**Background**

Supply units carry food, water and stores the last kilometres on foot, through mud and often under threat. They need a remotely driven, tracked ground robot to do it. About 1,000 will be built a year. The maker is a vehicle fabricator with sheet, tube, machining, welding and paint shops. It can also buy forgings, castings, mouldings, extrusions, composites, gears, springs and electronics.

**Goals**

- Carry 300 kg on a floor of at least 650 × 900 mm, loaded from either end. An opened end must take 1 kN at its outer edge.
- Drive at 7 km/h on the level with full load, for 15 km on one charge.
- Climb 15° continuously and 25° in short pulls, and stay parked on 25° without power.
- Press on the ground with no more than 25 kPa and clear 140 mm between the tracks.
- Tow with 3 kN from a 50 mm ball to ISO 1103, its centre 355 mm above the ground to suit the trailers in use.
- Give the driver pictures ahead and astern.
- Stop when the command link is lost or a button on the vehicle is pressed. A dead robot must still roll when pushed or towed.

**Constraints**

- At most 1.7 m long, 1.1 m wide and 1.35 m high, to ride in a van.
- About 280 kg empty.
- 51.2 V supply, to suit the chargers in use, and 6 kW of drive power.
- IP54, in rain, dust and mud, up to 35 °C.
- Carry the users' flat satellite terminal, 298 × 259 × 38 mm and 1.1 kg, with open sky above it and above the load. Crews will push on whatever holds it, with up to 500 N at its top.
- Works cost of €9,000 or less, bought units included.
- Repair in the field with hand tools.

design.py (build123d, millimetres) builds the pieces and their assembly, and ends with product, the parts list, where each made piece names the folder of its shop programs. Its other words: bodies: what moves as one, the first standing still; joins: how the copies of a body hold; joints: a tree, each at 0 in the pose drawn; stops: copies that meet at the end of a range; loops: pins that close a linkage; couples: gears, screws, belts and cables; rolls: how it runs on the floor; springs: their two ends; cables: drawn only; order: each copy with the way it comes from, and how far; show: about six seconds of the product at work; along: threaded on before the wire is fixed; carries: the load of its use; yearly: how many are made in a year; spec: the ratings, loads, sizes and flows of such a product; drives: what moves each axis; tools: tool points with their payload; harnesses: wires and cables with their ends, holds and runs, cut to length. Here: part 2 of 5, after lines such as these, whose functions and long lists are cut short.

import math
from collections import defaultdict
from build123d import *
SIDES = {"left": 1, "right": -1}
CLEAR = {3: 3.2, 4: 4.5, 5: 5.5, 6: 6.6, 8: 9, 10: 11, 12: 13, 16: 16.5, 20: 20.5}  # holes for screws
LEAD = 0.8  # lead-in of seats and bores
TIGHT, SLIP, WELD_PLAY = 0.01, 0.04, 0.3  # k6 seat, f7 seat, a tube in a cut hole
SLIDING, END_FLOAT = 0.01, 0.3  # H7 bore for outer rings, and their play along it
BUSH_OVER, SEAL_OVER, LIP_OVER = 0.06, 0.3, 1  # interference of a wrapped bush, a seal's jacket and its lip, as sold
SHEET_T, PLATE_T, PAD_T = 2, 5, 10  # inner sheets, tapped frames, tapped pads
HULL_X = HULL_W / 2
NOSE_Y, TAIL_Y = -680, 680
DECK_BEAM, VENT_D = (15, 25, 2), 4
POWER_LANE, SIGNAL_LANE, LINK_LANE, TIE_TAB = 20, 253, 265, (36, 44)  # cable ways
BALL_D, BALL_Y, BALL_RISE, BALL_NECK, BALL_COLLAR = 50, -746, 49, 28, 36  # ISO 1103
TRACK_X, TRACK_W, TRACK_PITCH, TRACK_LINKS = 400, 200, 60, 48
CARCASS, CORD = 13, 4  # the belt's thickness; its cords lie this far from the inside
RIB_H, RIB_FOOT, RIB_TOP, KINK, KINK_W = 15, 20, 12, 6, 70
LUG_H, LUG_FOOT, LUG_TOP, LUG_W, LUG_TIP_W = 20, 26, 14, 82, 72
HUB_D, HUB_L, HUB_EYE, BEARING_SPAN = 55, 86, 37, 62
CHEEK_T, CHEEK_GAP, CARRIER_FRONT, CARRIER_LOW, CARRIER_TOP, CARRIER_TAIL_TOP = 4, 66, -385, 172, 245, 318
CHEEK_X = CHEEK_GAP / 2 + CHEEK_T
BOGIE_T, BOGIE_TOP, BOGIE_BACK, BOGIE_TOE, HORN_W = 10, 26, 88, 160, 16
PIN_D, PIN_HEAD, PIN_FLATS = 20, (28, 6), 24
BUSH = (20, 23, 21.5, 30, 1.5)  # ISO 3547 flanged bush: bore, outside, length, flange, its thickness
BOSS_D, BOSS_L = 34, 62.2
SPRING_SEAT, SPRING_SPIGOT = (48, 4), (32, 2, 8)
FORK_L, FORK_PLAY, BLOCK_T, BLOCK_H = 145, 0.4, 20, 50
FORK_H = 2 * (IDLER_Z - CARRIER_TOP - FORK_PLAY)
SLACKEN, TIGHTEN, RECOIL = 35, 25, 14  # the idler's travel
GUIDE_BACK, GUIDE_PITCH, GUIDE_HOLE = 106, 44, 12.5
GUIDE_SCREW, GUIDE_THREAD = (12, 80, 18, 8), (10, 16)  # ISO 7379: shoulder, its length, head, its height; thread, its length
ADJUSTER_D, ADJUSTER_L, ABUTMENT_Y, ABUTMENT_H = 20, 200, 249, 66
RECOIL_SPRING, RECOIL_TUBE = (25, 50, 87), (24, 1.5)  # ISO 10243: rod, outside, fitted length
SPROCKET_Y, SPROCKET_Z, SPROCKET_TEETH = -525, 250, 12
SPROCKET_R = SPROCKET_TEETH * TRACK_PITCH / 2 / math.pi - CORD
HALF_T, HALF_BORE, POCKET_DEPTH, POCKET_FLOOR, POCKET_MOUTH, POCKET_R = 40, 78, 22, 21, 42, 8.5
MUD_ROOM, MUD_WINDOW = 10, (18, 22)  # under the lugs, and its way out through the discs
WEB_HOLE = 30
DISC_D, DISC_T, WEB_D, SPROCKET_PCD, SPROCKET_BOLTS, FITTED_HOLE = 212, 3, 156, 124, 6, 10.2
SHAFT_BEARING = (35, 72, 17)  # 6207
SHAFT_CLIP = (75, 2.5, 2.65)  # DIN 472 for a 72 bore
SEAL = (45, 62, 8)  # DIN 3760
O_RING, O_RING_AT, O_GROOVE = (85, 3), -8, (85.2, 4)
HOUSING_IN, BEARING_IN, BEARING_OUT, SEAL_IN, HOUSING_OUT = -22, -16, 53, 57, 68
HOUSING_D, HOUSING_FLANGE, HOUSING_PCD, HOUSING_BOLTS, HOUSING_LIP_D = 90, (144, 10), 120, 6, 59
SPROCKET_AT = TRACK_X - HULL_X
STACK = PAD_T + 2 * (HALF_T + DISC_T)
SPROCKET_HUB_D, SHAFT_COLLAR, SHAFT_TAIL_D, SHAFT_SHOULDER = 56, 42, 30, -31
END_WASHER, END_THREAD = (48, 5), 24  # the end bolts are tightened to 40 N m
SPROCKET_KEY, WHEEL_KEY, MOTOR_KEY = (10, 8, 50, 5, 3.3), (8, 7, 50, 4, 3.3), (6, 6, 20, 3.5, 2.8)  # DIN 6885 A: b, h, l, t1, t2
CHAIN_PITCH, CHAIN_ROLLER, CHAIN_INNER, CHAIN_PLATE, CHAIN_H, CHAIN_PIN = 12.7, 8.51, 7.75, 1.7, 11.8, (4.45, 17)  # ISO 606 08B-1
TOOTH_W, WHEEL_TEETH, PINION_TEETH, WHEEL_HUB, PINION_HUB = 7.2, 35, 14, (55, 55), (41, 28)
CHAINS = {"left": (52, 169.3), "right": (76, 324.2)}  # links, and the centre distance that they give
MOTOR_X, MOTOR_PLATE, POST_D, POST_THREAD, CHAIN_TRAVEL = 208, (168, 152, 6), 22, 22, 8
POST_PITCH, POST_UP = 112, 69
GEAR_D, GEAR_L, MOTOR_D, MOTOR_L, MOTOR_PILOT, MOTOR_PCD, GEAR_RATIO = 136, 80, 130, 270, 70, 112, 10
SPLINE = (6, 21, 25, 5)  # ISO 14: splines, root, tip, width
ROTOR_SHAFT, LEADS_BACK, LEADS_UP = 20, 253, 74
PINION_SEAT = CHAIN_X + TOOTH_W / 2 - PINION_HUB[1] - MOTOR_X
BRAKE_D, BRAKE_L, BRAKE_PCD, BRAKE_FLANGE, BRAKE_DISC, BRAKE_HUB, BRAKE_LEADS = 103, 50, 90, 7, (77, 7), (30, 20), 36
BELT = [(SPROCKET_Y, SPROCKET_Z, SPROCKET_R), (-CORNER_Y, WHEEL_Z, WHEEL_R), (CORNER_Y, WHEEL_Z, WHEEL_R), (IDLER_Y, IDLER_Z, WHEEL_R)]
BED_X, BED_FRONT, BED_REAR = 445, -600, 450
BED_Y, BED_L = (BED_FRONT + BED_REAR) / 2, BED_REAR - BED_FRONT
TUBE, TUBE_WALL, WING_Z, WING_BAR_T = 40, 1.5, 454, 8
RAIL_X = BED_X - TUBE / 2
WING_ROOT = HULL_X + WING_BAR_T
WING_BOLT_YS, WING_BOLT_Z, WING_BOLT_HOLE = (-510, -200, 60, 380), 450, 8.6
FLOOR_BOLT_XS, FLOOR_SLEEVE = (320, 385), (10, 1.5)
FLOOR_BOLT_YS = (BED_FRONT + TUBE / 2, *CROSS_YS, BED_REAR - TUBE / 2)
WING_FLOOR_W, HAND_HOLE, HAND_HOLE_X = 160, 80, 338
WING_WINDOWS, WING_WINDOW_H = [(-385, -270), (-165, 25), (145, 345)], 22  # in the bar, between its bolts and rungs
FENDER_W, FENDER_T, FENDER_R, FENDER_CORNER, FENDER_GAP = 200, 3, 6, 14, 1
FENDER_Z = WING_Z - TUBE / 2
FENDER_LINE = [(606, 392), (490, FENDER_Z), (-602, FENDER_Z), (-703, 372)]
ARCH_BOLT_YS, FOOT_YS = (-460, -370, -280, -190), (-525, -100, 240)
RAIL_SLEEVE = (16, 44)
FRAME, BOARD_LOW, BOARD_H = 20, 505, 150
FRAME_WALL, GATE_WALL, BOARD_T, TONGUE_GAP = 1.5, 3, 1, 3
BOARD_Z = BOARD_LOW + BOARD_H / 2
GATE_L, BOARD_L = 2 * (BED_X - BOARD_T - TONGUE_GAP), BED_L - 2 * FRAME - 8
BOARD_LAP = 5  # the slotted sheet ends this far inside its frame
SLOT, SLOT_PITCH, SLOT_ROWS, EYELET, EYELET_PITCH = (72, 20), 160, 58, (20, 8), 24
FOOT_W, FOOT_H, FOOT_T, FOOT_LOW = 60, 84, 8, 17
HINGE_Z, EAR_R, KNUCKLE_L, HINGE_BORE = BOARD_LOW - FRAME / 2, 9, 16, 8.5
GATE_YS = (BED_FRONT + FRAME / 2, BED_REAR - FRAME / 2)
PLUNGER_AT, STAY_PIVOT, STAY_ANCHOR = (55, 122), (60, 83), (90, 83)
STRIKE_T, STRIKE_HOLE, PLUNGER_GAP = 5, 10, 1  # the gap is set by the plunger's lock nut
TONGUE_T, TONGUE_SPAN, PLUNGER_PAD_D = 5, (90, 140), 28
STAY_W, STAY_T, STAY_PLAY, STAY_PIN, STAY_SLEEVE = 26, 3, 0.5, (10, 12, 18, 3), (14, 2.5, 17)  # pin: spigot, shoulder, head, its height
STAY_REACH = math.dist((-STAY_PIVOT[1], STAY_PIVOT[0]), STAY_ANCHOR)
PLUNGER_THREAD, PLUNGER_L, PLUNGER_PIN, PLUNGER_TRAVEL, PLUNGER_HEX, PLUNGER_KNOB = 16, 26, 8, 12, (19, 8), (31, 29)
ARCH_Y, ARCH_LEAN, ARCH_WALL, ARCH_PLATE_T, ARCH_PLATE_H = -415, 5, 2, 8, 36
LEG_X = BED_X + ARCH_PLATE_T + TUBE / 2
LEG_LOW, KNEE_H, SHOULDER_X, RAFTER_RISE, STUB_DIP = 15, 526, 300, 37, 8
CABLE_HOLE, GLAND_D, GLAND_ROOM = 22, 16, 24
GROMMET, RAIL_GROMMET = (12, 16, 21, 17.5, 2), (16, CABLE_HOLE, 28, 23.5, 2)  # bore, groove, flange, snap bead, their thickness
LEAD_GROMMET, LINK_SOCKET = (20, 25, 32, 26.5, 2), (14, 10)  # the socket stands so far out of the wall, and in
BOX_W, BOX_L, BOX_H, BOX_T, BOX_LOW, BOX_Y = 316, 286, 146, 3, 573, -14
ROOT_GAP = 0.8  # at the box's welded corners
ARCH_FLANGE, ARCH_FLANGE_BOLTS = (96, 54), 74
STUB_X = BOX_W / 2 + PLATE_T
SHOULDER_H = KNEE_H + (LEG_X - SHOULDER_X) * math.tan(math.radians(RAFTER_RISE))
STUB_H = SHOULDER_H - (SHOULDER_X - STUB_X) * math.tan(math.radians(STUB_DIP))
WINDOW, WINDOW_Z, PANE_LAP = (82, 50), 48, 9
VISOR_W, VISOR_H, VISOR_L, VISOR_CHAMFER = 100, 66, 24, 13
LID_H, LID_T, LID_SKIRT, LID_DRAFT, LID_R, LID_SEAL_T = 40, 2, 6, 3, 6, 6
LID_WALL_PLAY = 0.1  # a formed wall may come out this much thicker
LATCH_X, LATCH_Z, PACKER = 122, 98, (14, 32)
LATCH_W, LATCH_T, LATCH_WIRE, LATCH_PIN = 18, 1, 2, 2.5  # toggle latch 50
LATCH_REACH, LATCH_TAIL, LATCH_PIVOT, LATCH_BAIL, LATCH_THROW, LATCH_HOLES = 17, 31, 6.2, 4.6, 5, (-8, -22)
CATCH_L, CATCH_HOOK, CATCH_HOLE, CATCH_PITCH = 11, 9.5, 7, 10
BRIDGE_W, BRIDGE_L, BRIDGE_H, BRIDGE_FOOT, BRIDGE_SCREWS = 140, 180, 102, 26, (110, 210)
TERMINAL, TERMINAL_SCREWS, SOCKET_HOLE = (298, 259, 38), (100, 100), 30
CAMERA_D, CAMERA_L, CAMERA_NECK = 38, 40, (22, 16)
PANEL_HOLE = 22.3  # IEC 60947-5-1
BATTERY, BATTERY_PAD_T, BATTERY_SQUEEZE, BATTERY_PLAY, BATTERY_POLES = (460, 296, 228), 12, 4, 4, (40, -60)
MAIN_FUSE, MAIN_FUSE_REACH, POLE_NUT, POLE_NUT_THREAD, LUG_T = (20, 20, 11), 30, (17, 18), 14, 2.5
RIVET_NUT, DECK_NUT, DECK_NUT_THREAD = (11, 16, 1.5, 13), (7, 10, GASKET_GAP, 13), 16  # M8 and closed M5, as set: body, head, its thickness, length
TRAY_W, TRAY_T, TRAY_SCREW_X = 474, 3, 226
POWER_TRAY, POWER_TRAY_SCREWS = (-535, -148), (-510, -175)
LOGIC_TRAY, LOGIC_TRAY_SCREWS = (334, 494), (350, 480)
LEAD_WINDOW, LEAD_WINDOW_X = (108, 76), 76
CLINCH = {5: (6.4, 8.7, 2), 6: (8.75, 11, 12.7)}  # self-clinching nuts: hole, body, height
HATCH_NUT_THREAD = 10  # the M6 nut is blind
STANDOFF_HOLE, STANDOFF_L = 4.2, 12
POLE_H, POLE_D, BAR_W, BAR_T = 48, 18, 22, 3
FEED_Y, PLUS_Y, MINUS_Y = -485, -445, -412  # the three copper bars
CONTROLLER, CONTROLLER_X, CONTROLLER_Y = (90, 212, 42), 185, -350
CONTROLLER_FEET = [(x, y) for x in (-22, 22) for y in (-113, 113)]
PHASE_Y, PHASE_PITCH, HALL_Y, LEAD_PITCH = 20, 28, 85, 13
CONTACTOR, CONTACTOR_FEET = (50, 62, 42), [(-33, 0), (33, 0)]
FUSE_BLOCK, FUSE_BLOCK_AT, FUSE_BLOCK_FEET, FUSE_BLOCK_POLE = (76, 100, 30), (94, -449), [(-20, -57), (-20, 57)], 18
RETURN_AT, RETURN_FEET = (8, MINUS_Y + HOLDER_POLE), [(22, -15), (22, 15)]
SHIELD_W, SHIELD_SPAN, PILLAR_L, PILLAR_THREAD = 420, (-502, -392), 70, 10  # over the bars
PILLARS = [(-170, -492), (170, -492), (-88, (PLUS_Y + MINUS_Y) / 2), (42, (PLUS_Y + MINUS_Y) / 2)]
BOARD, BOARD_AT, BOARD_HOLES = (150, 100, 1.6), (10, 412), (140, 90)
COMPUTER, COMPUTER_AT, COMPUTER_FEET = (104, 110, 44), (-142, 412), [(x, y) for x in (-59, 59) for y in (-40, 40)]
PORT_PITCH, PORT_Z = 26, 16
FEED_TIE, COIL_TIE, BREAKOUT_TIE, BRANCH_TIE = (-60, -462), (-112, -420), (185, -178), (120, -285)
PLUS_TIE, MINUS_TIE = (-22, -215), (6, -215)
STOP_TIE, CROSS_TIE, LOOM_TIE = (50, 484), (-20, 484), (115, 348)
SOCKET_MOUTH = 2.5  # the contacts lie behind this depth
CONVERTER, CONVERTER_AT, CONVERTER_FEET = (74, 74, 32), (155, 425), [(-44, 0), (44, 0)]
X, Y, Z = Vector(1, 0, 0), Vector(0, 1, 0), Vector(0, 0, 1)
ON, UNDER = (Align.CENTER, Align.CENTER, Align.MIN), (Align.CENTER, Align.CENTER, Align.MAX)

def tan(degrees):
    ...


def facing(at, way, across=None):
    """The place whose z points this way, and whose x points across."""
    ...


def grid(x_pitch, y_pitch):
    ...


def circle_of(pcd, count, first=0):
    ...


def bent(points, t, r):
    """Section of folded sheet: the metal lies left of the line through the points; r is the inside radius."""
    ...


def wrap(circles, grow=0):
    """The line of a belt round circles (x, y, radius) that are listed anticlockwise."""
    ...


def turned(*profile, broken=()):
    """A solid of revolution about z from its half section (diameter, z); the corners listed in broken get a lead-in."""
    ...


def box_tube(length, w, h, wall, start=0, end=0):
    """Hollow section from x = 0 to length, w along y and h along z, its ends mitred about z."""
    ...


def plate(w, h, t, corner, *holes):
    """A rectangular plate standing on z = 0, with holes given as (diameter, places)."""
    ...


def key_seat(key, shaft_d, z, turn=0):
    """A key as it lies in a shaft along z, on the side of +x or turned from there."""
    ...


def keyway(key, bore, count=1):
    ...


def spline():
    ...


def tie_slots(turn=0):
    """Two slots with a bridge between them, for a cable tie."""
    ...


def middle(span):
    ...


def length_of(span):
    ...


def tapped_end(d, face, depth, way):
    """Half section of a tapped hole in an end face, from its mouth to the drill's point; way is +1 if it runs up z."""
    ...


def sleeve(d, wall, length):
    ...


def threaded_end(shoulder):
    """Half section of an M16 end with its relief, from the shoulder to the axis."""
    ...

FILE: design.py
def make_spring_perch():
    return plate(CHEEK_GAP, *SPRING_SEAT, 0, (2 * BOGIE_T, [(0, 0)]))


def make_spring_spigot():
    return sleeve(*SPRING_SPIGOT)


def make_bogie_boss():
    end = BOSS_L / 2
    return turned((BUSH[1], -end), (BOSS_D, -end), (BOSS_D, end), (BUSH[1], end), broken=range(4))


PIN_L = 2 * CHEEK_X - 0.2


def make_bogie_pin():
    (head, high), d = PIN_HEAD, PIN_D - SLIP
    with BuildPart() as pin:
        add(turned((0, -high), (head, -high), (head, 0), (d, 0), (d, PIN_L), *threaded_end(PIN_L), broken=[4]))
        with GridLocations(PIN_FLATS + high, 0, 2, 1):  # flats for a spanner
            Box(high, head, high, align=UNDER, mode=Mode.SUBTRACT)
    return pin.part


FORK_GAP = CHEEK_GAP - 2 * (FORK_PLAY + PLATE_T)


def make_fork_plate():
    with BuildPart() as fork:
        with BuildSketch(Plane.YZ):
            Rectangle(FORK_L, FORK_H, align=(Align.MAX, Align.CENTER))
            Circle(FORK_H / 2)
            Circle((HUB_D + WELD_PLAY) / 2, mode=Mode.SUBTRACT)
            with Locations((-GUIDE_BACK, 0)), GridLocations(0, GUIDE_PITCH, 1, 2):
                Circle(GUIDE_HOLE / 2, mode=Mode.SUBTRACT)
        extrude(amount=PLATE_T / 2, both=True)
    return fork.part


def make_fork_block():
    return plate(FORK_GAP, BLOCK_H, BLOCK_T, 0, (ADJUSTER_D, [(0, 0)]))


RECOIL_TUBE_L = RECOIL_SPRING[2] - RECOIL


def make_recoil_washer():
    return ring(CLEAR[ADJUSTER_D], RECOIL_SPRING[1], PLATE_T)


def make_recoil_tube():
    """It guides the spring, and meets the abutment before the coils close."""
    return sleeve(*RECOIL_TUBE, RECOIL_TUBE_L)


# ---------------------------------------------------------------- Track drive

SHAFT_CLIP_AT = BEARING_IN - END_FLOAT


def make_bearing_housing():
    (flange, thick), bore, (groove, _, wide), spigot = HOUSING_FLANGE, SHAFT_BEARING[1] + SLIDING, SHAFT_CLIP, HOUSING_D - 2 * SLIP
    near, far = O_RING_AT - O_GROOVE[1] / 2, O_RING_AT + O_GROOVE[1] / 2
    with BuildPart() as housing:
        add(turned((bore, HOUSING_IN), (spigot, HOUSING_IN), (spigot, near), (O_GROOVE[0], near), (O_GROOVE[0], far), (spigot, far), (spigot, 0),
                   (flange, 0), (flange, thick), (HOUSING_D, thick), (HOUSING_D, HOUSING_OUT), (SEAL[1], HOUSING_OUT), (SEAL[1], SEAL_IN),
                   (HOUSING_LIP_D, SEAL_IN), (HOUSING_LIP_D, BEARING_OUT), (bore, BEARING_OUT),
                   (bore, SHAFT_CLIP_AT), (groove, SHAFT_CLIP_AT), (groove, SHAFT_CLIP_AT - wide), (bore, SHAFT_CLIP_AT - wide), broken=[0, 1, 7, 10, 11]))
        with PolarLocations(HOUSING_PCD / 2, HOUSING_BOLTS):
            Hole(CLEAR[10] / 2)
    return housing.part


HUB_END, CHAIN_WHEEL_END = SPROCKET_AT + STACK / 2, SHAFT_SHOULDER - WHEEL_HUB[1]
WHEEL_KEY_AT = CHAIN_WHEEL_END + 3 + WHEEL_KEY[2] / 2
KEY_TURNS = (0, 180)  # two keys in each hub: at peak torque their flanks bear 79 MPa in the chain wheel and 71 in the sprocket


def make_output_shaft():
    d, _, wide = SHAFT_BEARING
    inner, outer, tail = CHAIN_WHEEL_END + 1, HUB_END - 1, SHAFT_TAIL_D - SLIP
    with BuildPart() as shaft:
        add(turned((tail, inner), (tail, SHAFT_SHOULDER), (d + TIGHT, SHAFT_SHOULDER), (d + TIGHT, BEARING_IN + wide), (SHAFT_COLLAR, BEARING_IN + wide),
                   (SHAFT_COLLAR, BEARING_OUT - wide), (d + TIGHT, BEARING_OUT - wide), (d + TIGHT, BEARING_OUT - 0.5), (d - SLIP, BEARING_OUT), (d - SLIP, outer),
                   *tapped_end(12, outer, END_THREAD, -1), *tapped_end(12, inner, END_THREAD, 1)[::-1], broken=[0, 2, 9]))
        for turn in KEY_TURNS:
            add(key_seat(SPROCKET_KEY, d, SPROCKET_AT, turn), mode=Mode.SUBTRACT)
            add(key_seat(WHEEL_KEY, SHAFT_TAIL_D, WHEEL_KEY_AT, turn), mode=Mode.SUBTRACT)
    return shaft.part


def make_sprocket_hub():
    bore, nose, end = SHAFT_BEARING[0], BEARING_OUT - SPROCKET_AT, STACK / 2
    with BuildPart() as hub:
        add(turned((bore, nose), (SEAL[0], nose), (SEAL[0], -end - 1), (SPROCKET_HUB_D, -end - 1), (SPROCKET_HUB_D, end), (bore, end), broken=[0, 1, 3, 4, 5]))
        extrude(keyway(SPROCKET_KEY, bore, len(KEY_TURNS)), amount=STACK, both=True, mode=Mode.SUBTRACT)
    return hub.part


def sprocket_disc(d, t):
    with BuildPart() as disc:
        with BuildSketch():
            Circle(d / 2)
            Circle((SPROCKET_HUB_D + WELD_PLAY) / 2, mode=Mode.SUBTRACT)
            with PolarLocations(SPROCKET_PCD / 2, SPROCKET_BOLTS):
                Circle(FITTED_HOLE / 2, mode=Mode.SUBTRACT)
        extrude(amount=t / 2, both=True)
    return disc.part


def make_sprocket_web():
    with BuildPart() as web:
        add(sprocket_disc(WEB_D, PAD_T))
        with PolarLocations((WEB_D + SPROCKET_HUB_D) / 4, SPROCKET_BOLTS, 180 / SPROCKET_BOLTS):
            Hole(WEB_HOLE / 2)
    return web.part


POCKET_ROOT = SPROCKET_R - POCKET_DEPTH - MUD_ROOM


def make_guide_disc():
    with BuildPart() as disc:
        add(sprocket_disc(DISC_D, DISC_T))
        with BuildSketch(), PolarLocations(POCKET_ROOT + MUD_WINDOW[0] / 2, SPROCKET_TEETH):
            RectangleRounded(*MUD_WINDOW, 6)
        extrude(amount=DISC_T, both=True, mode=Mode.SUBTRACT)
    return disc.part


def make_sprocket_half():
    flank = [(SPROCKET_R + 1, POCKET_MOUTH / 2), (SPROCKET_R - POCKET_DEPTH, POCKET_FLOOR / 2), (POCKET_ROOT, POCKET_FLOOR / 2)]
    with BuildSketch() as pocket:
        Polygon(*flank, *[(r, -y) for r, y in flank[::-1]], align=None)
        fillet(pocket.vertices().group_by(Axis.X)[0], POCKET_R)
    with BuildPart() as half:
        with BuildSketch() as teeth:
            Circle(SPROCKET_R)
            with PolarLocations(0, SPROCKET_TEETH):
                add(pocket.sketch, mode=Mode.SUBTRACT)
            fillet([v for v in teeth.vertices() if math.hypot(v.X, v.Y) > SPROCKET_R - 0.01], 4)
            Circle(HALF_BORE / 2, mode=Mode.SUBTRACT)
            with PolarLocations(SPROCKET_PCD / 2, SPROCKET_BOLTS):
                Circle(FITTED_HOLE / 2, mode=Mode.SUBTRACT)
        extrude(amount=HALF_T / 2, both=True)
    return half.part


MOTOR_BOLTS = circle_of(MOTOR_PCD, 4)


def make_motor_plate():
    """x is up; it is bolted to a post at each corner, above and below the chain."""
    high, wide, thick = MOTOR_PLATE
    with BuildPart() as mount:
        with BuildSketch():
            RectangleRounded(high, wide, 8)
            Circle((MOTOR_PILOT + WELD_PLAY) / 2, mode=Mode.SUBTRACT)
            with Locations(*MOTOR_BOLTS):
                Circle(CLEAR[8] / 2, mode=Mode.SUBTRACT)
            with GridLocations(2 * POST_UP, POST_PITCH, 2, 2):  # slots that set the chain's slack
                SlotCenterToCenter(CHAIN_TRAVEL, CLEAR[10], rotation=90, mode=Mode.SUBTRACT)
        extrude(amount=thick)
    return mount.part


def make_end_washer():
    with BuildPart() as washer:
        Cylinder(END_WASHER[0] / 2, END_WASHER[1], align=ON)
        Hole(CLEAR[12] / 2)
    return washer.part


# ---------------------------------------------------------------- Trays, bars and the control board

POWER_UNITS = [("Motor controller", (-CONTROLLER_X, CONTROLLER_Y), CONTROLLER_FEET), ("Motor controller", (CONTROLLER_X, CONTROLLER_Y), CONTROLLER_FEET),
               ("Contactor", (0, middle((FEED_Y, PLUS_Y))), CONTACTOR_FEET), ("Fuse block", FUSE_BLOCK_AT, FUSE_BLOCK_FEET),
               ("Return post", RETURN_AT, RETURN_FEET)]
LOGIC_UNITS = [("Computer", COMPUTER_AT, COMPUTER_FEET), ("Converter", CONVERTER_AT, CONVERTER_FEET)]
POWER_TIES = [PLUS_TIE, MINUS_TIE, FEED_TIE, COIL_TIE, *[(s * x, y) for s in (-1, 1) for x, y in (BREAKOUT_TIE, BRANCH_TIE)]]


def feet_of(units):
    return [(x + u, y + v) for _, (x, y), feet in units for u, v in feet]


def motor_y(side):
    return SPROCKET_Y + CHAINS[side][1]


def tray_blank(span, screws, units):
    with BuildSketch() as blank:
        with Locations((0, middle(span))):
            RectangleRounded(TRAY_W, length_of(span), 10)
        with Locations(*[(s * TRAY_SCREW_X, y) for s in (-1, 1) for y in screws]):
            Circle(CLEAR[5] / 2, mode=Mode.SUBTRACT)
        with Locations(*feet_of(units)):
            Circle(CLINCH[5][0] / 2, mode=Mode.SUBTRACT)
    return blank.sketch


def make_power_tray():
    with BuildPart() as tray:
        with BuildSketch():
            add(tray_blank(POWER_TRAY, POWER_TRAY_SCREWS, POWER_UNITS))
            with Locations(*[(-s * LEAD_WINDOW_X, motor_y(side) - 4) for side, s in SIDES.items()]):  # the motors' leads come up here
                RectangleRounded(*LEAD_WINDOW, 15, mode=Mode.SUBTRACT)
            with Locations(*PILLARS):
                Circle(CLINCH[5][0] / 2, mode=Mode.SUBTRACT)
            with Locations(*POWER_TIES):
                add(tie_slots(), mode=Mode.SUBTRACT)
        extrude(amount=TRAY_T)
    return tray.part


def make_logic_tray():
    with BuildPart() as tray:
        with BuildSketch():
            add(tray_blank(LOGIC_TRAY, LOGIC_TRAY_SCREWS, LOGIC_UNITS))
            with Locations(BOARD_AT), GridLocations(*BOARD_HOLES, 2, 2):
                Circle(STANDOFF_HOLE / 2, mode=Mode.SUBTRACT)
            with Locations(Pos(*STOP_TIE), *[Pos(*at) * Rot(0, 0, 90) for at in (CROSS_TIE, LOOM_TIE)]):
                add(tie_slots(), mode=Mode.SUBTRACT)
        extrude(amount=TRAY_T)
    return tray.part


BLOCK_POLE_X = FUSE_BLOCK_AT[0] - FUSE_BLOCK_POLE
BARS = {"Feed bar": (FEED_Y, [0, BLOCK_POLE_X]), "Plus bar": (PLUS_Y, [-CONTROLLER_X, 0, CONTROLLER_X]),
        "Minus bar": (MINUS_Y, [-CONTROLLER_X, RETURN_AT[0], BLOCK_POLE_X, CONTROLLER_X])}


def bus_bar(name):
    poles = BARS[name][1]
    return plate(poles[-1] - poles[0] + BAR_W + 4, BAR_W, BAR_T, 4, (CLEAR[8], [(x - (poles[0] + poles[-1]) / 2, 0) for x in poles]))


def make_feed_bar():
    return bus_bar("Feed bar")


def make_plus_bar():
    return bus_bar("Plus bar")


def make_minus_bar():
    return bus_bar("Minus bar")


def make_bar_shield():
    return plate(SHIELD_W, length_of(SHIELD_SPAN), SHEET_T, 8, (CLEAR[5], [(x, y - middle(SHIELD_SPAN)) for x, y in PILLARS]))


def make_control_board():
    return plate(*BOARD, 0, (CLEAR[3], grid(*BOARD_HOLES)))


# ---------------------------------------------------------------- Bed

def make_wing_bar():
    with BuildPart() as bar:
        with BuildSketch(Plane.YZ):
            Rectangle(BED_L, TUBE)
            with Locations(*[(y - BED_Y, WING_BOLT_Z - WING_Z) for y in WING_BOLT_YS]):
                Circle(8 / 2, mode=Mode.SUBTRACT)
            with Locations((ARCH_Y - BED_Y, 0)):
                Circle(GLAND_ROOM / 2, mode=Mode.SUBTRACT)
            for span in WING_WINDOWS:
                with Locations((middle(span) - BED_Y, 0)):
                    SlotOverall(length_of(span), WING_WINDOW_H, mode=Mode.SUBTRACT)
        extrude(amount=WING_BAR_T / 2, both=True)
    return bar.part


def make_wing_rail():
    start = BED_FRONT + TUBE / 2
    with BuildPart() as rail:
        add(box_tube(BED_L - TUBE, TUBE, TUBE, TUBE_WALL, 45, -45))
        with BuildSketch(Plane.XZ):
            with Locations(*[(y - start, 0) for y in ARCH_BOLT_YS + FOOT_YS]):
                Circle(RAIL_SLEEVE[0] / 2 + 0.1)
            with Locations((ARCH_Y - start, 0)):
                Circle(CABLE_HOLE / 2)
        extrude(amount=TUBE, both=True, mode=Mode.SUBTRACT)
    return rail.part


def wing_tube(outer, mitre):
    with BuildPart() as tube:
        add(box_tube(outer - WING_ROOT, TUBE, TUBE, TUBE_WALL, 0, mitre))
        with Locations(*[(x - WING_ROOT, 0, 0) for x in FLOOR_BOLT_XS]):
            Hole(FLOOR_SLEEVE[0] / 2 + 0.1)
    return tube.part


def make_floor_sleeve():
    return sleeve(*FLOOR_SLEEVE, TUBE)


def make_wing_end():
    return wing_tube(RAIL_X, -45)


def make_wing_rung():
    return wing_tube(BED_X - TUBE, 0)


def make_rail_sleeve():
    d, long = RAIL_SLEEVE
    return turned((0, -long), (d, -long), (d, 0), *tapped_end(10, 0, POST_THREAD, -1), broken=[2])


WING_FLOOR_X, FENDER_X = HULL_X + FENDER_GAP + WING_FLOOR_W / 2, HULL_X + FENDER_GAP + FENDER_W / 2


def make_wing_floor():
    return plate(WING_FLOOR_W, BED_L - 6, SHEET_T, 4, (CLEAR[6], [(x - WING_FLOOR_X, y - BED_Y) for x in FLOOR_BOLT_XS for y in FLOOR_BOLT_YS]),
                 (HAND_HOLE, [(HAND_HOLE_X - WING_FLOOR_X, ARCH_Y - BED_Y)]))  # over the arch cable's plug


def make_left_fender():
    with BuildPart() as fender:
        with BuildSketch(Plane.YZ):
            add(bent(FENDER_LINE, FENDER_T, FENDER_R))
        extrude(amount=FENDER_W / 2, both=True)
        corners = fender.edges().filter_by(lambda e: abs(e.length - FENDER_T) < 1e-4).sort_by(Axis.Y)
        fillet(corners[:2] + corners[-2:], FENDER_CORNER)
        with Locations(*[(x - FENDER_X, y, FENDER_Z) for x in FLOOR_BOLT_XS for y in FLOOR_BOLT_YS]):
            Hole(CLEAR[6] / 2)
    return fender.part


def make_right_fender():
    with BuildPart() as fender:
        add(make_left_fender())
        mirror(about=Plane.YZ, mode=Mode.REPLACE)
    return fender.part


def slotted_sheet(length):
    columns = 2 * int(length / SLOT_PITCH / 2)
    with BuildPart() as sheet:
        with BuildSketch():
            RectangleRounded(length - 2 * BOARD_LAP, BOARD_H - 2 * BOARD_LAP, 3)
            with GridLocations(SLOT_PITCH, SLOT_ROWS, columns, 2):  # for straps
                RectangleRounded(*SLOT, 3, mode=Mode.SUBTRACT)
            eyelets = columns + 1 if columns * SLOT_PITCH < length - 4 * FRAME else columns - 1
            with GridLocations(SLOT_PITCH, EYELET_PITCH, eyelets, 4):  # for cords
                SlotOverall(*EYELET, mode=Mode.SUBTRACT)
        extrude(amount=BOARD_T)
    return sheet.part


def make_side_sheet():
    with BuildPart() as sheet:
        add(slotted_sheet(BOARD_L))
        for (inward, up), d in ((PLUNGER_AT, STRIKE_HOLE), (STAY_ANCHOR, STAY_SLEEVE[0] + 2)):
            with Locations((0, HINGE_Z + up - BOARD_Z)), GridLocations(length_of(GATE_YS) - 2 * inward, 0, 2, 1):
                Hole(d / 2)
    return sheet.part


TONGUE_X = GATE_L / 2 - FRAME - TONGUE_T / 2


def make_gate_sheet():
    with BuildPart() as sheet:
        add(slotted_sheet(GATE_L))
        with BuildSketch(), Locations((0, HINGE_Z + middle(TONGUE_SPAN) - BOARD_Z)), GridLocations(2 * TONGUE_X, 0, 2, 1):
            Rectangle(TONGUE_T + WELD_PLAY, length_of(TONGUE_SPAN) + WELD_PLAY)  # the tongues reach through to the frame
        extrude(amount=BOARD_T, mode=Mode.SUBTRACT)
    return sheet.part


def frame_tube(outside, wall=FRAME_WALL):
    return box_tube(outside - FRAME, FRAME, FRAME, wall, 45, -45)


def make_side_rail():
    return frame_tube(BOARD_L)


def make_gate_rail():
    return frame_tube(GATE_L, GATE_WALL)


def make_board_stile():
    with BuildPart() as stile:
        add(frame_tube(BOARD_H))
        with BuildSketch(Plane.XZ), Locations(((BOARD_H - FRAME) / 2, 0)):
            Circle(VENT_D / 2)  # vent for welding
        extrude(amount=-FRAME, mode=Mode.SUBTRACT)
    return stile.part


def make_board_foot():
    return plate(FOOT_H, FOOT_W, FOOT_T, 5, (CLEAR[10], [(FOOT_LOW - FOOT_H / 2, 0)]))


def make_strike_pad():
    """It fills an upper corner of the side board's frame; its origin is the gate's hinge."""
    stile, rail = (length_of(GATE_YS) - BOARD_L) / 2 + FRAME, TONGUE_SPAN[1]
    (u, v), edge = STAY_ANCHOR, 15
    with BuildPart() as pad:
        with BuildSketch() as outline:
            Polygon((stile, rail), (stile, v - edge), (u + edge, v - edge), (u + edge, v + edge), (PLUNGER_AT[0] + edge, v + edge), (PLUNGER_AT[0] + edge, rail), align=None)
            fillet(outline.vertices(), 5)
            for at, d in ((PLUNGER_AT, STRIKE_HOLE), (STAY_ANCHOR, CLEAR[8])):
                with Locations(at):
                    Circle(d / 2, mode=Mode.SUBTRACT)
        extrude(amount=STRIKE_T / 2, both=True)
    return pad.part


def make_plunger_pad():
    with BuildPart() as pad:
        Cylinder(PLUNGER_PAD_D / 2, TONGUE_T, align=ON)
        Hole(PLUNGER_THREAD / 2)
    return pad.part


def make_gate_tongue():
    """It is welded into an upper corner of the gate's frame; its origin is the hinge."""
    (low, high), root, corner = TONGUE_SPAN, FRAME / 2 + BOARD_T + 5, 2
    with BuildPart() as tongue:
        with BuildSketch():
            add(Face(wrap([(root, high - corner, corner), (root, low + corner, corner), (*STAY_PIVOT, STAY_W / 2), (*PLUNGER_AT, high - PLUNGER_AT[1])])))
            with Locations((root, low)):
                Rectangle(root + FRAME / 4, high - low, align=(Align.MAX, Align.MIN))
            for at, d in ((PLUNGER_AT, PLUNGER_THREAD), (STAY_PIVOT, STAY_PIN[0] + WELD_PLAY)):
                with Locations(at):
                    Circle(d / 2, mode=Mode.SUBTRACT)
        extrude(amount=TONGUE_T / 2, both=True)
    return tongue.part


def make_gate_stay():
    """Its slot runs on a sleeve on the side board, and ends where the gate is level."""
    slot = (math.dist(STAY_PIVOT, STAY_ANCHOR) - 4, STAY_REACH - STAY_PLAY / 2)
    with BuildPart() as stay:
        with BuildSketch():
            with Locations((STAY_REACH / 2 + 2, 0)):
                SlotCenterToCenter(STAY_REACH + 4, STAY_W)
            Circle((STAY_PIN[1] + WELD_PLAY) / 2, mode=Mode.SUBTRACT)
            with Locations((middle(slot), 0)):
                SlotCenterToCenter(length_of(slot), STAY_SLEEVE[0] + STAY_PLAY, mode=Mode.SUBTRACT)
        extrude(amount=STAY_T / 2, both=True)
    return stay.part


def make_stay_pivot():
    (spigot, d, head, high), neck = STAY_PIN, STAY_T + STAY_PLAY
    return turned((0, TONGUE_T), (spigot, TONGUE_T), (spigot, 0), (d, 0), (d, -neck), (head, -neck), (head, -neck - high), (0, -neck - high), broken=[1])


def make_stay_sleeve():
    return sleeve(*STAY_SLEEVE)


def make_hinge_knuckle():
    with BuildPart() as knuckle:
        Cylinder(FRAME / 2, KNUCKLE_L, align=ON)
        chamfer(knuckle.edges().sort_by(Axis.Z)[-1], LEAD)
        Hole(HINGE_BORE / 2)
    return knuckle.part


# ---------------------------------------------------------------- Arch and link box

KNEE_MITRE, SHOULDER_MITRE = (90 - RAFTER_RISE) / 2, (RAFTER_RISE + STUB_DIP) / 2
RAFTER_L = math.hypot(LEG_X - SHOULDER_X, SHOULDER_H - KNEE_H)
STUB_L = math.hypot(SHOULDER_X - STUB_X, SHOULDER_H - STUB_H)
ARCH_PLATE_Y = (ARCH_BOLT_YS[0] + ARCH_BOLT_YS[-1]) / 2


def make_arch_leg():
    with BuildPart() as leg:
        add(box_tube(LEG_LOW + KNEE_H, TUBE, TUBE, ARCH_WALL, 0, -KNEE_MITRE))
        with BuildSketch(Plane.XZ), Locations((LEG_LOW, 0)):
            Circle(CABLE_HOLE / 2)
        extrude(amount=-TUBE, mode=Mode.SUBTRACT)
    return leg.part


def make_arch_rafter():
    return box_tube(RAFTER_L, TUBE, TUBE, ARCH_WALL, KNEE_MITRE, -SHOULDER_MITRE)


def make_arch_stub():
    return box_tube(STUB_L, TUBE, TUBE, ARCH_WALL, SHOULDER_MITRE, STUB_DIP)

def make_arch_foot():
    return plate(ARCH_BOLT_YS[-1] - ARCH_BOLT_YS[0] + ARCH_PLATE_H, ARCH_PLATE_H, ARCH_PLATE_T, 5,
                 (CLEAR[10], [(y - ARCH_PLATE_Y, 0) for y in ARCH_BOLT_YS]), (GROMMET[1], [(ARCH_Y - ARCH_PLATE_Y, 0)]))


ARCH_FLANGE_HOLES = [(-ARCH_FLANGE_BOLTS / 2, 0), (ARCH_FLANGE_BOLTS / 2, 0)]


def make_arch_flange():
    return plate(*ARCH_FLANGE, PLATE_T, 10, (CLEAR[6], ARCH_FLANGE_HOLES), (GLAND_D, [(0, 0)]))


def make_link_box():
    x, y, bend = BOX_W / 2, BOX_L / 2, 2 * BOX_T
    with BuildPart() as box:
        with BuildSketch(Plane.XZ):
            add(bent([(-x, BOX_H), (-x, 0), (x, 0), (x, BOX_H)], BOX_T, BOX_T))
        extrude(amount=y - bend - 1, both=True)
        with BuildSketch(Plane.YZ):
            add(bent([(-y, BOX_H), (-y, 0), (y, 0), (y, BOX_H)], BOX_T, BOX_T))
        extrude(amount=x - bend - 1, both=True)
        with BuildSketch(Plane.XY.offset(bend + 2)):  # the walls close the corners above the reliefs, which drain the box
            with GridLocations(0, BOX_L - BOX_T, 1, 2):
                Rectangle(BOX_W, BOX_T)
            with GridLocations(BOX_W - BOX_T, 0, 2, 1):
                Rectangle(BOX_T, BOX_L - 2 * (BOX_T + ROOT_GAP))
        extrude(amount=BOX_H - bend - 2)
        with BuildSketch(Plane.XZ), Locations((0, WINDOW_Z)):
            RectangleRounded(*WINDOW, 10)
        extrude(amount=y, mode=Mode.SUBTRACT)
        with BuildSketch(Plane.XZ), Locations(*[(s * LATCH_X, LATCH_Z + z) for s in (-1, 1) for z in LATCH_HOLES]):
            Circle(CLEAR[3] / 2)
        extrude(amount=y, both=True, mode=Mode.SUBTRACT)
        with BuildSketch(Plane.YZ), Locations((-BOX_Y, STUB_H - BOX_LOW)):
            Circle(GLAND_ROOM / 2)
            with Locations(*ARCH_FLANGE_HOLES):
                Circle(CLEAR[6] / 2)
        extrude(amount=x, both=True, mode=Mode.SUBTRACT)
        with GridLocations(*BRIDGE_SCREWS, 2, 2):
            Hole(CLEAR[5] / 2)
    return box.part


def make_window_hood():
    x, z, c = VISOR_W / 2, VISOR_H / 2, VISOR_CHAMFER
    with BuildPart() as hood:
        with BuildSketch(Plane.XZ):
            add(bent([(x, -z), (x, z - c), (x - c, z), (c - x, z), (-x, z - c), (-x, -z)], SHEET_T, SHEET_T))
        extrude(amount=VISOR_L)
    return hood.part


def make_window_pane():
    return plate(WINDOW[0] + 2 * PANE_LAP, WINDOW[1] + 2 * PANE_LAP, SHEET_T, 8)


def lid_form(inset, below=0):
    """The lid's outside, or with inset its inside; the skirt's edge lies on z = 0."""
    grow = 2 * (LID_SKIRT - inset + below * tan(LID_DRAFT))
    with BuildPart() as form:
        with BuildSketch(Plane.XY.offset(-below)):
            Rectangle(BOX_W + grow, BOX_L + grow)
        extrude(amount=LID_H - inset + below, taper=LID_DRAFT)
        fillet(form.edges().filter_by(lambda e: e.center().Z > 1), LID_R - inset)
    return form.part


def make_box_lid():
    with BuildPart() as lid:
        add(lid_form(0))
        add(lid_form(LID_T), mode=Mode.SUBTRACT)
        with Locations(*[catch_seat(s, end) * Pos(CATCH_HOLE, y * CATCH_PITCH / 2, 0) for s in (-1, 1) for end in (-1, 1) for y in (-1, 1)]):
            Cylinder(CLEAR[3] / 2, 4 * LID_T, mode=Mode.SUBTRACT)
    return lid.part


LID_Z = BOX_H + 2 / 3 * LID_SEAL_T + LID_T - LID_H  # the latches squeeze the foam by a third


def catch_seat(s, end):
    """Where a latch's catch lies on the lid's drafted skirt."""
    z = LATCH_Z + LATCH_REACH - LID_Z - 0.2
    return Plane((s * LATCH_X, end * (BOX_L / 2 + LID_SKIRT + LID_WALL_PLAY - z * tan(LID_DRAFT)), z), x_dir=(0, -end * tan(LID_DRAFT), 1), z_dir=(0, end, tan(LID_DRAFT))).location


def make_lid_seal():
    with BuildPart() as seal:
        with BuildSketch():
            RectangleRounded(BOX_W, BOX_L, 3)
            RectangleRounded(BOX_W - 16, BOX_L - 16, 3, mode=Mode.SUBTRACT)
        extrude(amount=LID_SEAL_T)
    return seal.part


def make_latch_packer():
    return plate(PACKER[1], PACKER[0], LID_SKIRT, 3, (CLEAR[3], [(x - middle(LATCH_HOLES), 0) for x in LATCH_HOLES]))


def make_radio_bridge():
    y, toe, top = BRIDGE_L / 2 - SHEET_T, BRIDGE_L / 2 + BRIDGE_FOOT, BRIDGE_H - SHEET_T
    with BuildPart() as bridge:
        with BuildSketch(Plane.YZ):
            add(bent([(-toe, 0), (-y, 0), (-y, top), (y, top), (y, 0), (toe, 0)], SHEET_T, SHEET_T))
        extrude(amount=BRIDGE_W / 2, both=True)
        with GridLocations(*BRIDGE_SCREWS, 2, 2):
            Hole(CLINCH[5][0] / 2)
        with GridLocations(*TERMINAL_SCREWS, 2, 2):
            Hole(CLEAR[5] / 2)
        Hole(SOCKET_HOLE / 2)
        with BuildSketch(Plane.XZ), Locations((0, WINDOW_Z - BOX_T)):
            Circle(PANEL_HOLE / 2)
        extrude(amount=toe, mode=Mode.SUBTRACT)
    return bridge.part


# ---------------------------------------------------------------- Bought: standard parts

FLATS = {5: 8, 6: 10, 8: 13, 10: 16, 12: 18, 16: 24, 20: 30}
HEX_HEAD = {8: 5.3, 10: 6.4, 12: 7.5, 20: 12.5}
CAP_HEAD = {3: 5.5, 4: 7, 5: 8.5, 6: 10, 8: 13, 10: 16, 12: 18}
BUTTON_HEAD = {5: (9.5, 2.75), 6: (10.5, 3.3)}
NUT_H, LOCK_NUT_H = {6: 5.2, 8: 6.8, 10: 8.4, 20: 10}, {6: 7, 8: 9.2, 10: 11.4}
FLANGE_NUT = (34.5, 2.5, 19)  # DIN 6926 M16: flange, its thickness, height
PANEL_NUT, GLAND_NUT, PLUNGER_NUT = (27, 5), (22, 5), (24, 8)  # M22 and M16 x 1.5: across flats, height
WASHER = {10: (10.5, 20, 2), 12: (13, 24, 2.5)}  # ISO 7089
SPRING_WASHER = {6: (6.1, 11.8, 1.6), 8: (8.1, 14.8, 2)}  # DIN 127 B, pressed flat
BONDED_SEAL = (8.7, 10.6, 14, 1, 0.15)  # M8: lip's bore, ring's bore, outside, thickness, the lip's stand
FLANGE_BOLT = (18, 1.2, 8.1)  # DIN 6921 M8: flange, its thickness, head


def hexagon(flats, high):
    with BuildPart() as prism:
        with BuildSketch():
            RegularPolygon(flats / 2, 6, major_radius=False)
        extrude(amount=high)
    return prism.part


def make_hex_bolt(d, length):
    with BuildPart() as bolt:
        add(hexagon(FLATS[d], HEX_HEAD[d]))
        Cylinder(d / 2, length, align=UNDER)
    return bolt.part


def make_cap_screw(d, length):
    with BuildPart() as screw:
        Cylinder(CAP_HEAD[d] / 2, d, align=ON)
        Cylinder(d / 2, length, align=UNDER)
        with Locations((0, 0, d / 2)):
            add(hexagon(0.8 * d, d), mode=Mode.SUBTRACT)
    return screw.part


def make_button_screw(d, length):
    head, high = BUTTON_HEAD[d]
    with BuildPart() as screw:
        Cylinder(head / 2, high, align=ON)
        fillet(screw.edges().sort_by(Axis.Z)[-1], 0.8 * high)
        Cylinder(d / 2, length, align=UNDER)
        with Locations((0, 0, high / 3)):
            add(hexagon(d - 2, high), mode=Mode.SUBTRACT)
    return screw.part


def make_nut(d, flats, high):
    with BuildPart() as nut:
        add(hexagon(flats, high))
        Hole(d / 2)
    return nut.part


def make_lock_nut(d):
    with BuildPart() as nut:
        add(hexagon(FLATS[d], NUT_H[d]))
        Cylinder(0.45 * FLATS[d], LOCK_NUT_H[d], align=ON)
        Hole(d / 2)
    return nut.part


def make_flange_nut():
    flange, thick, high = FLANGE_NUT
    with BuildPart() as nut:
        Cylinder(flange / 2, thick, align=ON)
        add(hexagon(FLATS[16], high - 4))
        Cylinder(0.45 * FLATS[16], high, align=ON)
        Hole(16 / 2)
    return nut.part


def make_flange_bolt(length):
    flange, thick, head = FLANGE_BOLT
    with BuildPart() as bolt:
        Cylinder(flange / 2, thick, align=ON)
        add(hexagon(FLATS[8], head))
        Cylinder(8 / 2, length, align=UNDER)
    return bolt.part


def make_guide_screw():
    (d, long, head, high), (thread, tip) = GUIDE_SCREW, GUIDE_THREAD
    with BuildPart() as screw:
        add(turned((0, -long - tip), (thread, -long - tip), (thread, -long), (d, -long), (d, 0), (head, 0), (head, high), (0, high), broken=[1, 6]))
        with Locations((0, 0, high / 2)):
            add(hexagon(d / 2, high), mode=Mode.SUBTRACT)
    return screw.part


def make_pillar():
    with BuildPart() as pillar:
        add(hexagon(FLATS[5], PILLAR_L))
        Cylinder(5 / 2, PILLAR_THREAD - 2, align=UNDER)
        with Locations((0, 0, PILLAR_L)):
            Cylinder(5 / 2, PILLAR_THREAD, align=UNDER, mode=Mode.SUBTRACT)
    return pillar.part


def make_pole_nut():
    d, high = POLE_NUT
    with BuildPart() as nut:
        Cylinder(d / 2, high / 3, align=ON)
        add(hexagon(FLATS[8], high))
        Cylinder(8 / 2, POLE_NUT_THREAD, align=ON, mode=Mode.SUBTRACT)
    return nut.part


def ring(bore, d, high):
    return turned((bore, 0), (d, 0), (d, high), (bore, high))


def make_clinch_nut(d):
    hole, body, high = CLINCH[d]
    return turned((d, -0.9), (hole, -0.9), (hole, 0), (body, 0), (body, high), (d, high))


def make_hatch_nut():
    (hole, body, high), thread = CLINCH[6], HATCH_NUT_THREAD - 0.9
    return turned((6, -0.9), (hole, -0.9), (hole, 0), (body, 0), (body, high), (0, high), (0, thread), (6, thread))


def make_deck_nut():
    body, head, thick, long = DECK_NUT
    return turned((0, -long), (body, -long), (body, 0), (head, 0), (head, thick), (5, thick), (5, thick - DECK_NUT_THREAD), (0, thick - DECK_NUT_THREAD))


def make_bonded_seal_lip():
    bore, root, _, thick, stand = BONDED_SEAL
    crest = middle((bore, root))
    return turned((bore, 0), (crest, -stand), (root, 0), (root, thick), (crest, thick + stand), (bore, thick))


def make_standoff():
    return ring(3, STANDOFF_HOLE, STANDOFF_L)


def make_rivet_nut():
    body, head, thick, long = RIVET_NUT
    return turned((8, -long), (body, -long), (body, 0), (head, 0), (head, thick), (8, thick))


def make_rivet(grip):
    return turned((0, -grip - 1.8), (3, -grip - 1.4), (5.2, -grip), (3, -grip), (3, 0), (5.2, 0), (3, 1.4), (0, 1.8))


def race(bore, d, wide, play):
    """The inner ring's outside with the groove that the balls run in."""
    land, groove = bore + 0.32 * (d - bore) + play, bore + 0.2 * (d - bore) + play
    return [(land, 0), (land, 0.25 * wide), (groove, 0.35 * wide), (groove, 0.65 * wide), (land, 0.75 * wide), (land, wide)]


def make_inner_ring(bore, d, wide):
    return turned((bore, wide), (bore, 0), *race(bore, d, wide, 0))


def make_outer_ring(bore, d, wide):  # with the balls and both seals as one piece
    return turned((d, wide), (d, 0), *race(bore, d, wide, 0.1))


def make_circlip(groove, thick, _):
    with BuildPart() as clip:
        add(ring(0.83 * groove, groove, thick))
        Box(groove, groove / 6, 3 * thick, align=(Align.MIN, Align.CENTER, Align.CENTER), mode=Mode.SUBTRACT)
    return clip.part


def make_bush():
    bore, d, long, flange, thick = BUSH
    return turned((bore, thick - long), (d + BUSH_OVER, thick - long), (d + BUSH_OVER, 0), (flange, 0), (flange, thick), (bore, thick))


def make_shaft_seal(shaft, housing, wide):
    bore, d = shaft - LIP_OVER, housing + SEAL_OVER
    return turned((bore, 1), (bore + 4, 1), (bore + 4, wide - 2), (d - 4, wide - 2), (d - 4, 0), (d, 0), (d, wide), (bore, wide), (bore + 2, wide / 2))


def make_o_ring():
    with BuildPart() as o_ring:
        Torus(sum(O_RING) / 2, O_RING[1] / 2)
    return o_ring.part


def make_key(key):
    return key_seat(key, 0, 0)


def make_wing_screw():
    with BuildPart() as screw:
        add(turned((0, -12), (6, -12), (6, 0), (13, 0), (11, 8), (0, 8)))
        with BuildSketch(Plane.XZ):
            for s in (-1, 1):
                add(Face(wrap([(s * 4, 4, 3), (s * 10.5, 11, 6)])))
        extrude(amount=1.65, both=True)
    return screw.part


def make_plunger_body():
    with BuildPart() as body:
        add(hexagon(*PLUNGER_HEX))
        Cylinder(PLUNGER_THREAD / 2, PLUNGER_L, align=UNDER)
        Hole(PLUNGER_PIN / 2 + SLIP)
    return body.part


def make_plunger_pin():
    tip, low, (knob, high) = -PLUNGER_L - PLUNGER_TRAVEL, PLUNGER_HEX[1], PLUNGER_KNOB
    return turned((0, tip), (PLUNGER_PIN, tip), (PLUNGER_PIN, low), (0.6 * knob, low), (0.6 * knob, low + 0.3 * high), (knob, low + 0.6 * high), (knob, low + 0.75 * high),
                  (knob / 2, low + high), (0, low + high), broken=[1])


def make_gland():  # body, sealing ring, seal and tightened dome nut as one piece
    with BuildPart() as gland:
        add(hexagon(19, 5.5))
        add(turned((0, -8), (GLAND_D, -8), (GLAND_D, 6.5), (19, 6.5), (19, 17), (13, 23), (0, 23)))
        Hole(6.2 / 2)
    return gland.part


def make_grommet(sizes, wall):
    bore, groove, flange, bead, lip = sizes
    return turned((bore, -lip), (flange, -lip), (flange, 0), (groove, 0), (groove, wall), (bead, wall), (groove - 1, wall + lip), (bore, wall + lip), broken=[0, 7])


def make_hand_hole_plug():
    return turned((0, 0), (HAND_HOLE - 6, 0), (HAND_HOLE - 6, -2 * SHEET_T), (HAND_HOLE - 1, -2 * SHEET_T), (HAND_HOLE + 1.5, -SHEET_T), (HAND_HOLE, -SHEET_T), (HAND_HOLE, 0),
                  (HAND_HOLE + 10, 0), (HAND_HOLE + 6, SHEET_T), (0, SHEET_T))


def make_link_socket():  # IEC 61076-2-109
    out, back = LINK_SOCKET
    with BuildPart() as socket:
        add(hexagon(19, 5))
        add(turned((0, -back), (GLAND_D, -back), (GLAND_D, 5), (15, 5), (15, out), (12, out), (12, out - SOCKET_MOUTH), (0, out - SOCKET_MOUTH)))
    return socket.part


BALL_SHANK = 32


def make_tow_ball():
    with BuildPart() as ball:
        add(turned((0, -BALL_SHANK), (16, -BALL_SHANK), (16, 0), (BALL_COLLAR, 0), (BALL_COLLAR, 8), (BALL_NECK, 14), (BALL_NECK, BALL_RISE), (0, BALL_RISE)))
        with Locations((0, 0, BALL_RISE)):
            Sphere(BALL_D / 2)
        split(bisect_by=Plane.XY.offset(BALL_RISE + BALL_D / 2 - 2), keep=Keep.BOTTOM)
    return ball.part


LEVER_W = LATCH_W - 2 * LATCH_WIRE - 2


def make_latch_base():
    wide, ear = LEVER_W - 2 * LATCH_T - 0.3, 3.5
    with BuildPart() as base:
        with BuildSketch(Plane.XZ):
            with Locations((0, LATCH_PIVOT)):
                Circle(ear)
            Rectangle(2 * ear, LATCH_PIVOT, align=(Align.CENTER, Align.MIN))
            Rectangle(LATCH_TAIL - 4, LATCH_T, align=(Align.MAX, Align.MIN))
        extrude(amount=wide / 2, both=True)
        with BuildSketch(Plane.XZ), Locations((0, LATCH_PIVOT)):
            Circle(LATCH_PIN / 2)
        extrude(amount=LEVER_W / 2 + 0.5, both=True)
        with Locations(*[(x, 0, 0) for x in LATCH_HOLES]):
            Hole(CLEAR[3] / 2)
    return base.part


def make_latch_lever():
    """The lever with its bail, shut past dead centre."""
    top, y, end = LATCH_PIVOT + 4.8, (LATCH_W - LATCH_WIRE) / 2, LATCH_REACH + LATCH_WIRE / 2
    with BuildPart() as lever:
        with BuildSketch(Plane.XZ):
            add(Face(wrap([(0, LATCH_PIVOT, 4.8), (1 - LATCH_TAIL, top - 1, 1), (-LATCH_THROW, LATCH_BAIL, 2.6)])))
        extrude(amount=LEVER_W / 2, both=True)
        with BuildLine(Plane.XY.offset(LATCH_BAIL)):
            bail = FilletPolyline((-LATCH_THROW, -2), (-LATCH_THROW, -y), (end, -y), (end, y), (-LATCH_THROW, y), (-LATCH_THROW, 2), radius=1.6)
        with BuildSketch(Plane((-LATCH_THROW, -2, LATCH_BAIL), z_dir=bail % 0)):
            Circle(LATCH_WIRE / 2)
        sweep()
        with Locations((6, 0, top - LATCH_T)):
            Box(2 * LATCH_TAIL, LEVER_W - 2 * LATCH_T, top, align=(Align.MAX, Align.CENTER, Align.MAX), mode=Mode.SUBTRACT)
        with BuildSketch(Plane.XZ), Locations((0, LATCH_PIVOT)):
            Circle(LATCH_PIN / 2 + SLIP)
        extrude(amount=LEVER_W / 2, both=True, mode=Mode.SUBTRACT)
    return lever.part


def make_latch_catch():
    with BuildPart() as catch:
        with Locations((CATCH_L / 2, 0, 0)):
            add(plate(CATCH_L, LATCH_W, LATCH_T, 1.5, (CLEAR[3], [(CATCH_HOLE - CATCH_L / 2, y * CATCH_PITCH / 2) for y in (-1, 1)])))
        with BuildSketch(Plane.XZ):
            add(bent([(2.5, LATCH_BAIL + 3.2), (-LATCH_T, LATCH_BAIL + 3.2), (-LATCH_T, 0), (2.5, 0)], LATCH_T, 0.5))
        extrude(amount=CATCH_HOOK / 2, both=True)
    return catch.part


# ---------------------------------------------------------------- Bought: track, chain drive, gearmotor and brake

def along_belt(count, lift):
    """Even places on the belt, the first on the sprocket's foremost point: x across the belt, z outward, lift above its inside."""
    cords = wrap(BELT, CORD)
    first = cords.param_at_point((SPROCKET_Y - SPROCKET_R - CORD, SPROCKET_Z))
    spots = []
    for k in range(count):
        at, way = cords @ ((first + k / count) % 1), cords % ((first + k / count) % 1)
        out = Vector(0, way.Y, -way.X)
        spots.append(Plane(Vector(0, at.X, at.Y) + out * (lift - CORD), x_dir=(1, 0, 0), z_dir=out).location)
    return spots


def make_track():
    with BuildPart() as rib:
        stations = [(-TRACK_W / 2, 0), (-KINK_W / 2, 0), (0, KINK), (KINK_W / 2, 0), (TRACK_W / 2, 0)]
        for a, b in zip(stations, stations[1:]):
            with BuildSketch(Plane.YZ.offset(a[0])), Locations((a[1], 0)):
                Polygon((-RIB_FOOT / 2, -2), (RIB_FOOT / 2, -2), (RIB_TOP / 2, RIB_H), (-RIB_TOP / 2, RIB_H), align=None)
            extrude(amount=math.dist(a, b), dir=Vector(b) - Vector(a))
    with BuildPart() as lug:
        with BuildSketch(Plane.YZ):
            Polygon((-LUG_FOOT / 2, 1), (-LUG_TOP / 2, -LUG_H), (LUG_TOP / 2, -LUG_H), (LUG_FOOT / 2, 1), align=None)
        extrude(amount=LUG_W / 2, both=True)
        with BuildSketch(Plane.XZ):
            Polygon((-LUG_W / 2, 1), (-LUG_TIP_W / 2, -LUG_H), (LUG_TIP_W / 2, -LUG_H), (LUG_W / 2, 1), align=None)
        extrude(amount=LUG_FOOT, both=True, mode=Mode.INTERSECT)
    with BuildPart() as track:
        with BuildSketch(Plane.YZ):
            add(Face(wrap(BELT, CARCASS)))
            add(Face(wrap(BELT)), mode=Mode.SUBTRACT)
        extrude(amount=TRACK_W / 2, both=True)
        with Locations(*along_belt(2 * TRACK_LINKS, CARCASS)):
            add(rib.part)
        with Locations(*along_belt(TRACK_LINKS, 0)):
            add(lug.part)
        Box(2 * TRACK_W, TAIL_Y - NOSE_Y, RIB_H, align=UNDER, mode=Mode.SUBTRACT)  # the ribs flatten on the ground
    return track.part


def pitch_radius(teeth):
    return CHAIN_PITCH / 2 / math.sin(math.pi / teeth)


def chain_sprocket(teeth, hub, bore, grooves):
    """The teeth are centred on z = 0, the hub points along +z, a gap and a groove along +x."""
    r, seat = pitch_radius(teeth), CHAIN_ROLLER / 2 + 0.08
    with BuildPart() as sprocket:
        with BuildSketch():
            Circle(r + 0.3 * CHAIN_ROLLER)
            with PolarLocations(r, teeth):
                add(Face(wrap([(0, 0, seat), (CHAIN_ROLLER, 0, 1.9 * seat)])), mode=Mode.SUBTRACT)
        extrude(amount=TOOTH_W / 2, both=True)
        Cylinder(hub[0] / 2, hub[1] - TOOTH_W / 2, align=ON)
        Hole(bore / 2)
        extrude(grooves, amount=hub[1], both=True, mode=Mode.SUBTRACT)
    return sprocket.part


def make_chain_wheel():
    return chain_sprocket(WHEEL_TEETH, WHEEL_HUB, SHAFT_TAIL_D, keyway(WHEEL_KEY, SHAFT_TAIL_D, len(KEY_TURNS)))


def make_chain_pinion():
    return chain_sprocket(PINION_TEETH, PINION_HUB, SPLINE[1], spline())  # 51 MPa on the splines at peak torque


def make_chain(links, centres):
    """Round the chain wheel at the origin and the pinion on +x."""
    big, small = pitch_radius(WHEEL_TEETH), pitch_radius(PINION_TEETH)
    slant = math.degrees(math.asin((big - small) / centres))
    leaves, arrives = WHEEL_TEETH * (90 + slant) / 360, links / 2 - PINION_TEETH * (90 - slant) / 360  # in pitches

    def on_wheel(k):
        return Vector(-big, 0).rotate(Axis.Z, -k * 360 / WHEEL_TEETH)

    def on_pinion(k):
        return Vector(centres, 0) + Vector(small, 0).rotate(Axis.Z, (links / 2 - k) * 360 / PINION_TEETH)

    def on_run(k):
        return on_wheel(leaves) + (on_pinion(arrives) - on_wheel(leaves)) * ((k - leaves) / (arrives - leaves))

    upper = [(on_wheel if k <= leaves else on_run if k < arrives else on_pinion)(k) for k in range(links // 2 + 1)]
    pins = upper + [Vector(p.X, -p.Y) for p in upper[-2:0:-1]]
    plates = [Location((p + q) / 2, (0, 0, math.degrees(math.atan2(q.Y - p.Y, q.X - p.X)))) for p, q in zip(pins, pins[1:] + pins[:1])]
    with BuildPart() as inner:
        with BuildSketch(*[Plane.XY.offset(s * (CHAIN_INNER + CHAIN_PLATE) / 2) for s in (-1, 1)]):
            SlotCenterToCenter(CHAIN_PITCH, CHAIN_H)
        extrude(amount=CHAIN_PLATE / 2, both=True)
        with GridLocations(CHAIN_PITCH, 0, 2, 1):
            Cylinder(CHAIN_ROLLER / 2, CHAIN_INNER)
            Hole(CHAIN_PIN[0] / 2 + 0.04)
    with BuildPart() as outer:
        with BuildSketch(*[Plane.XY.offset(s * (CHAIN_INNER + 3.1 * CHAIN_PLATE) / 2) for s in (-1, 1)]):
            SlotCenterToCenter(CHAIN_PITCH, CHAIN_H - 1)
        extrude(amount=CHAIN_PLATE / 2, both=True)
        with GridLocations(CHAIN_PITCH, 0, 2, 1):
            Cylinder(CHAIN_PIN[0] / 2, CHAIN_PIN[1])
    return Part(Compound([(inner, outer)[k % 2].part.solid().moved(place) for k, place in enumerate(plates)]).wrapped)


# Half sections of what turns in the gearmotor, from its flange face
CARRIER_LINE = [(104, -66), (104, -26), (28, -26)]
ROTOR_LINE = [(ROTOR_SHAFT, -228), (72, -228), (72, -112), (ROTOR_SHAFT, -112)]
BRAKE_KEY_AT = -MOTOR_L - BRAKE_FLANGE - BRAKE_HUB[1] / 2
PINION_END = PINION_SEAT + PINION_HUB[1]
BRAKE_BOLTS, MOTOR_THREAD = circle_of(BRAKE_PCD, 3, 60), 18


# The sockets of the bought units: kind of plug, and the mouth's place on the unit
PORTS = {
    "Brake body": {"coil": ("Micro-Fit 2", facing((BRAKE_D / 2 + 12, 0, BRAKE_LEADS), X))},
    "Motor controller": {"hall": ("Micro-Fit 2x3", facing((0, HALL_Y, CONTROLLER[2]), Z)), "control": ("Micro-Fit 2x2", facing((0, CONTROLLER[1] / 2, PORT_Z), Y))},
    "Contactor": {"coil": ("Micro-Fit 2", facing((-CONTACTOR[0] / 2, 20, 2 * PORT_Z), -X))},
    "Fuse block": {"charge": ("XT60", facing((FUSE_BLOCK_POLE, -FUSE_BLOCK[1] / 2, PORT_Z), -Y)), "aux": ("XT30", facing((FUSE_BLOCK_POLE, FUSE_BLOCK[1] / 2, PORT_Z), Y))},
    "Converter": {"in": ("XT30", facing((0, -CONVERTER[1] / 2, PORT_Z), -Y)), "out": ("XT60", facing((-20, CONVERTER[1] / 2, PORT_Z), Y))},
    "Computer": {name: (kind, facing(((1.5 - k) * PORT_PITCH, COMPUTER[1] / 2, PORT_Z), Y))
                 for k, (name, kind) in enumerate([("supply", "Micro-Fit 2x2"), ("left", "RJ45"), ("tail", "RJ45"), ("right", "RJ45")])},
    "Battery": {"can": ("Micro-Fit 2x2", facing((POWER_LANE, -BATTERY_POLES[1], BATTERY[2]), Z))},
    "Camera": {"net": ("RJ45", facing((0, 0, -CAMERA_NECK[1]), -Z))},
    "Terminal": {"net": ("RJ45", facing((0, 0, 0), -Z))},
}
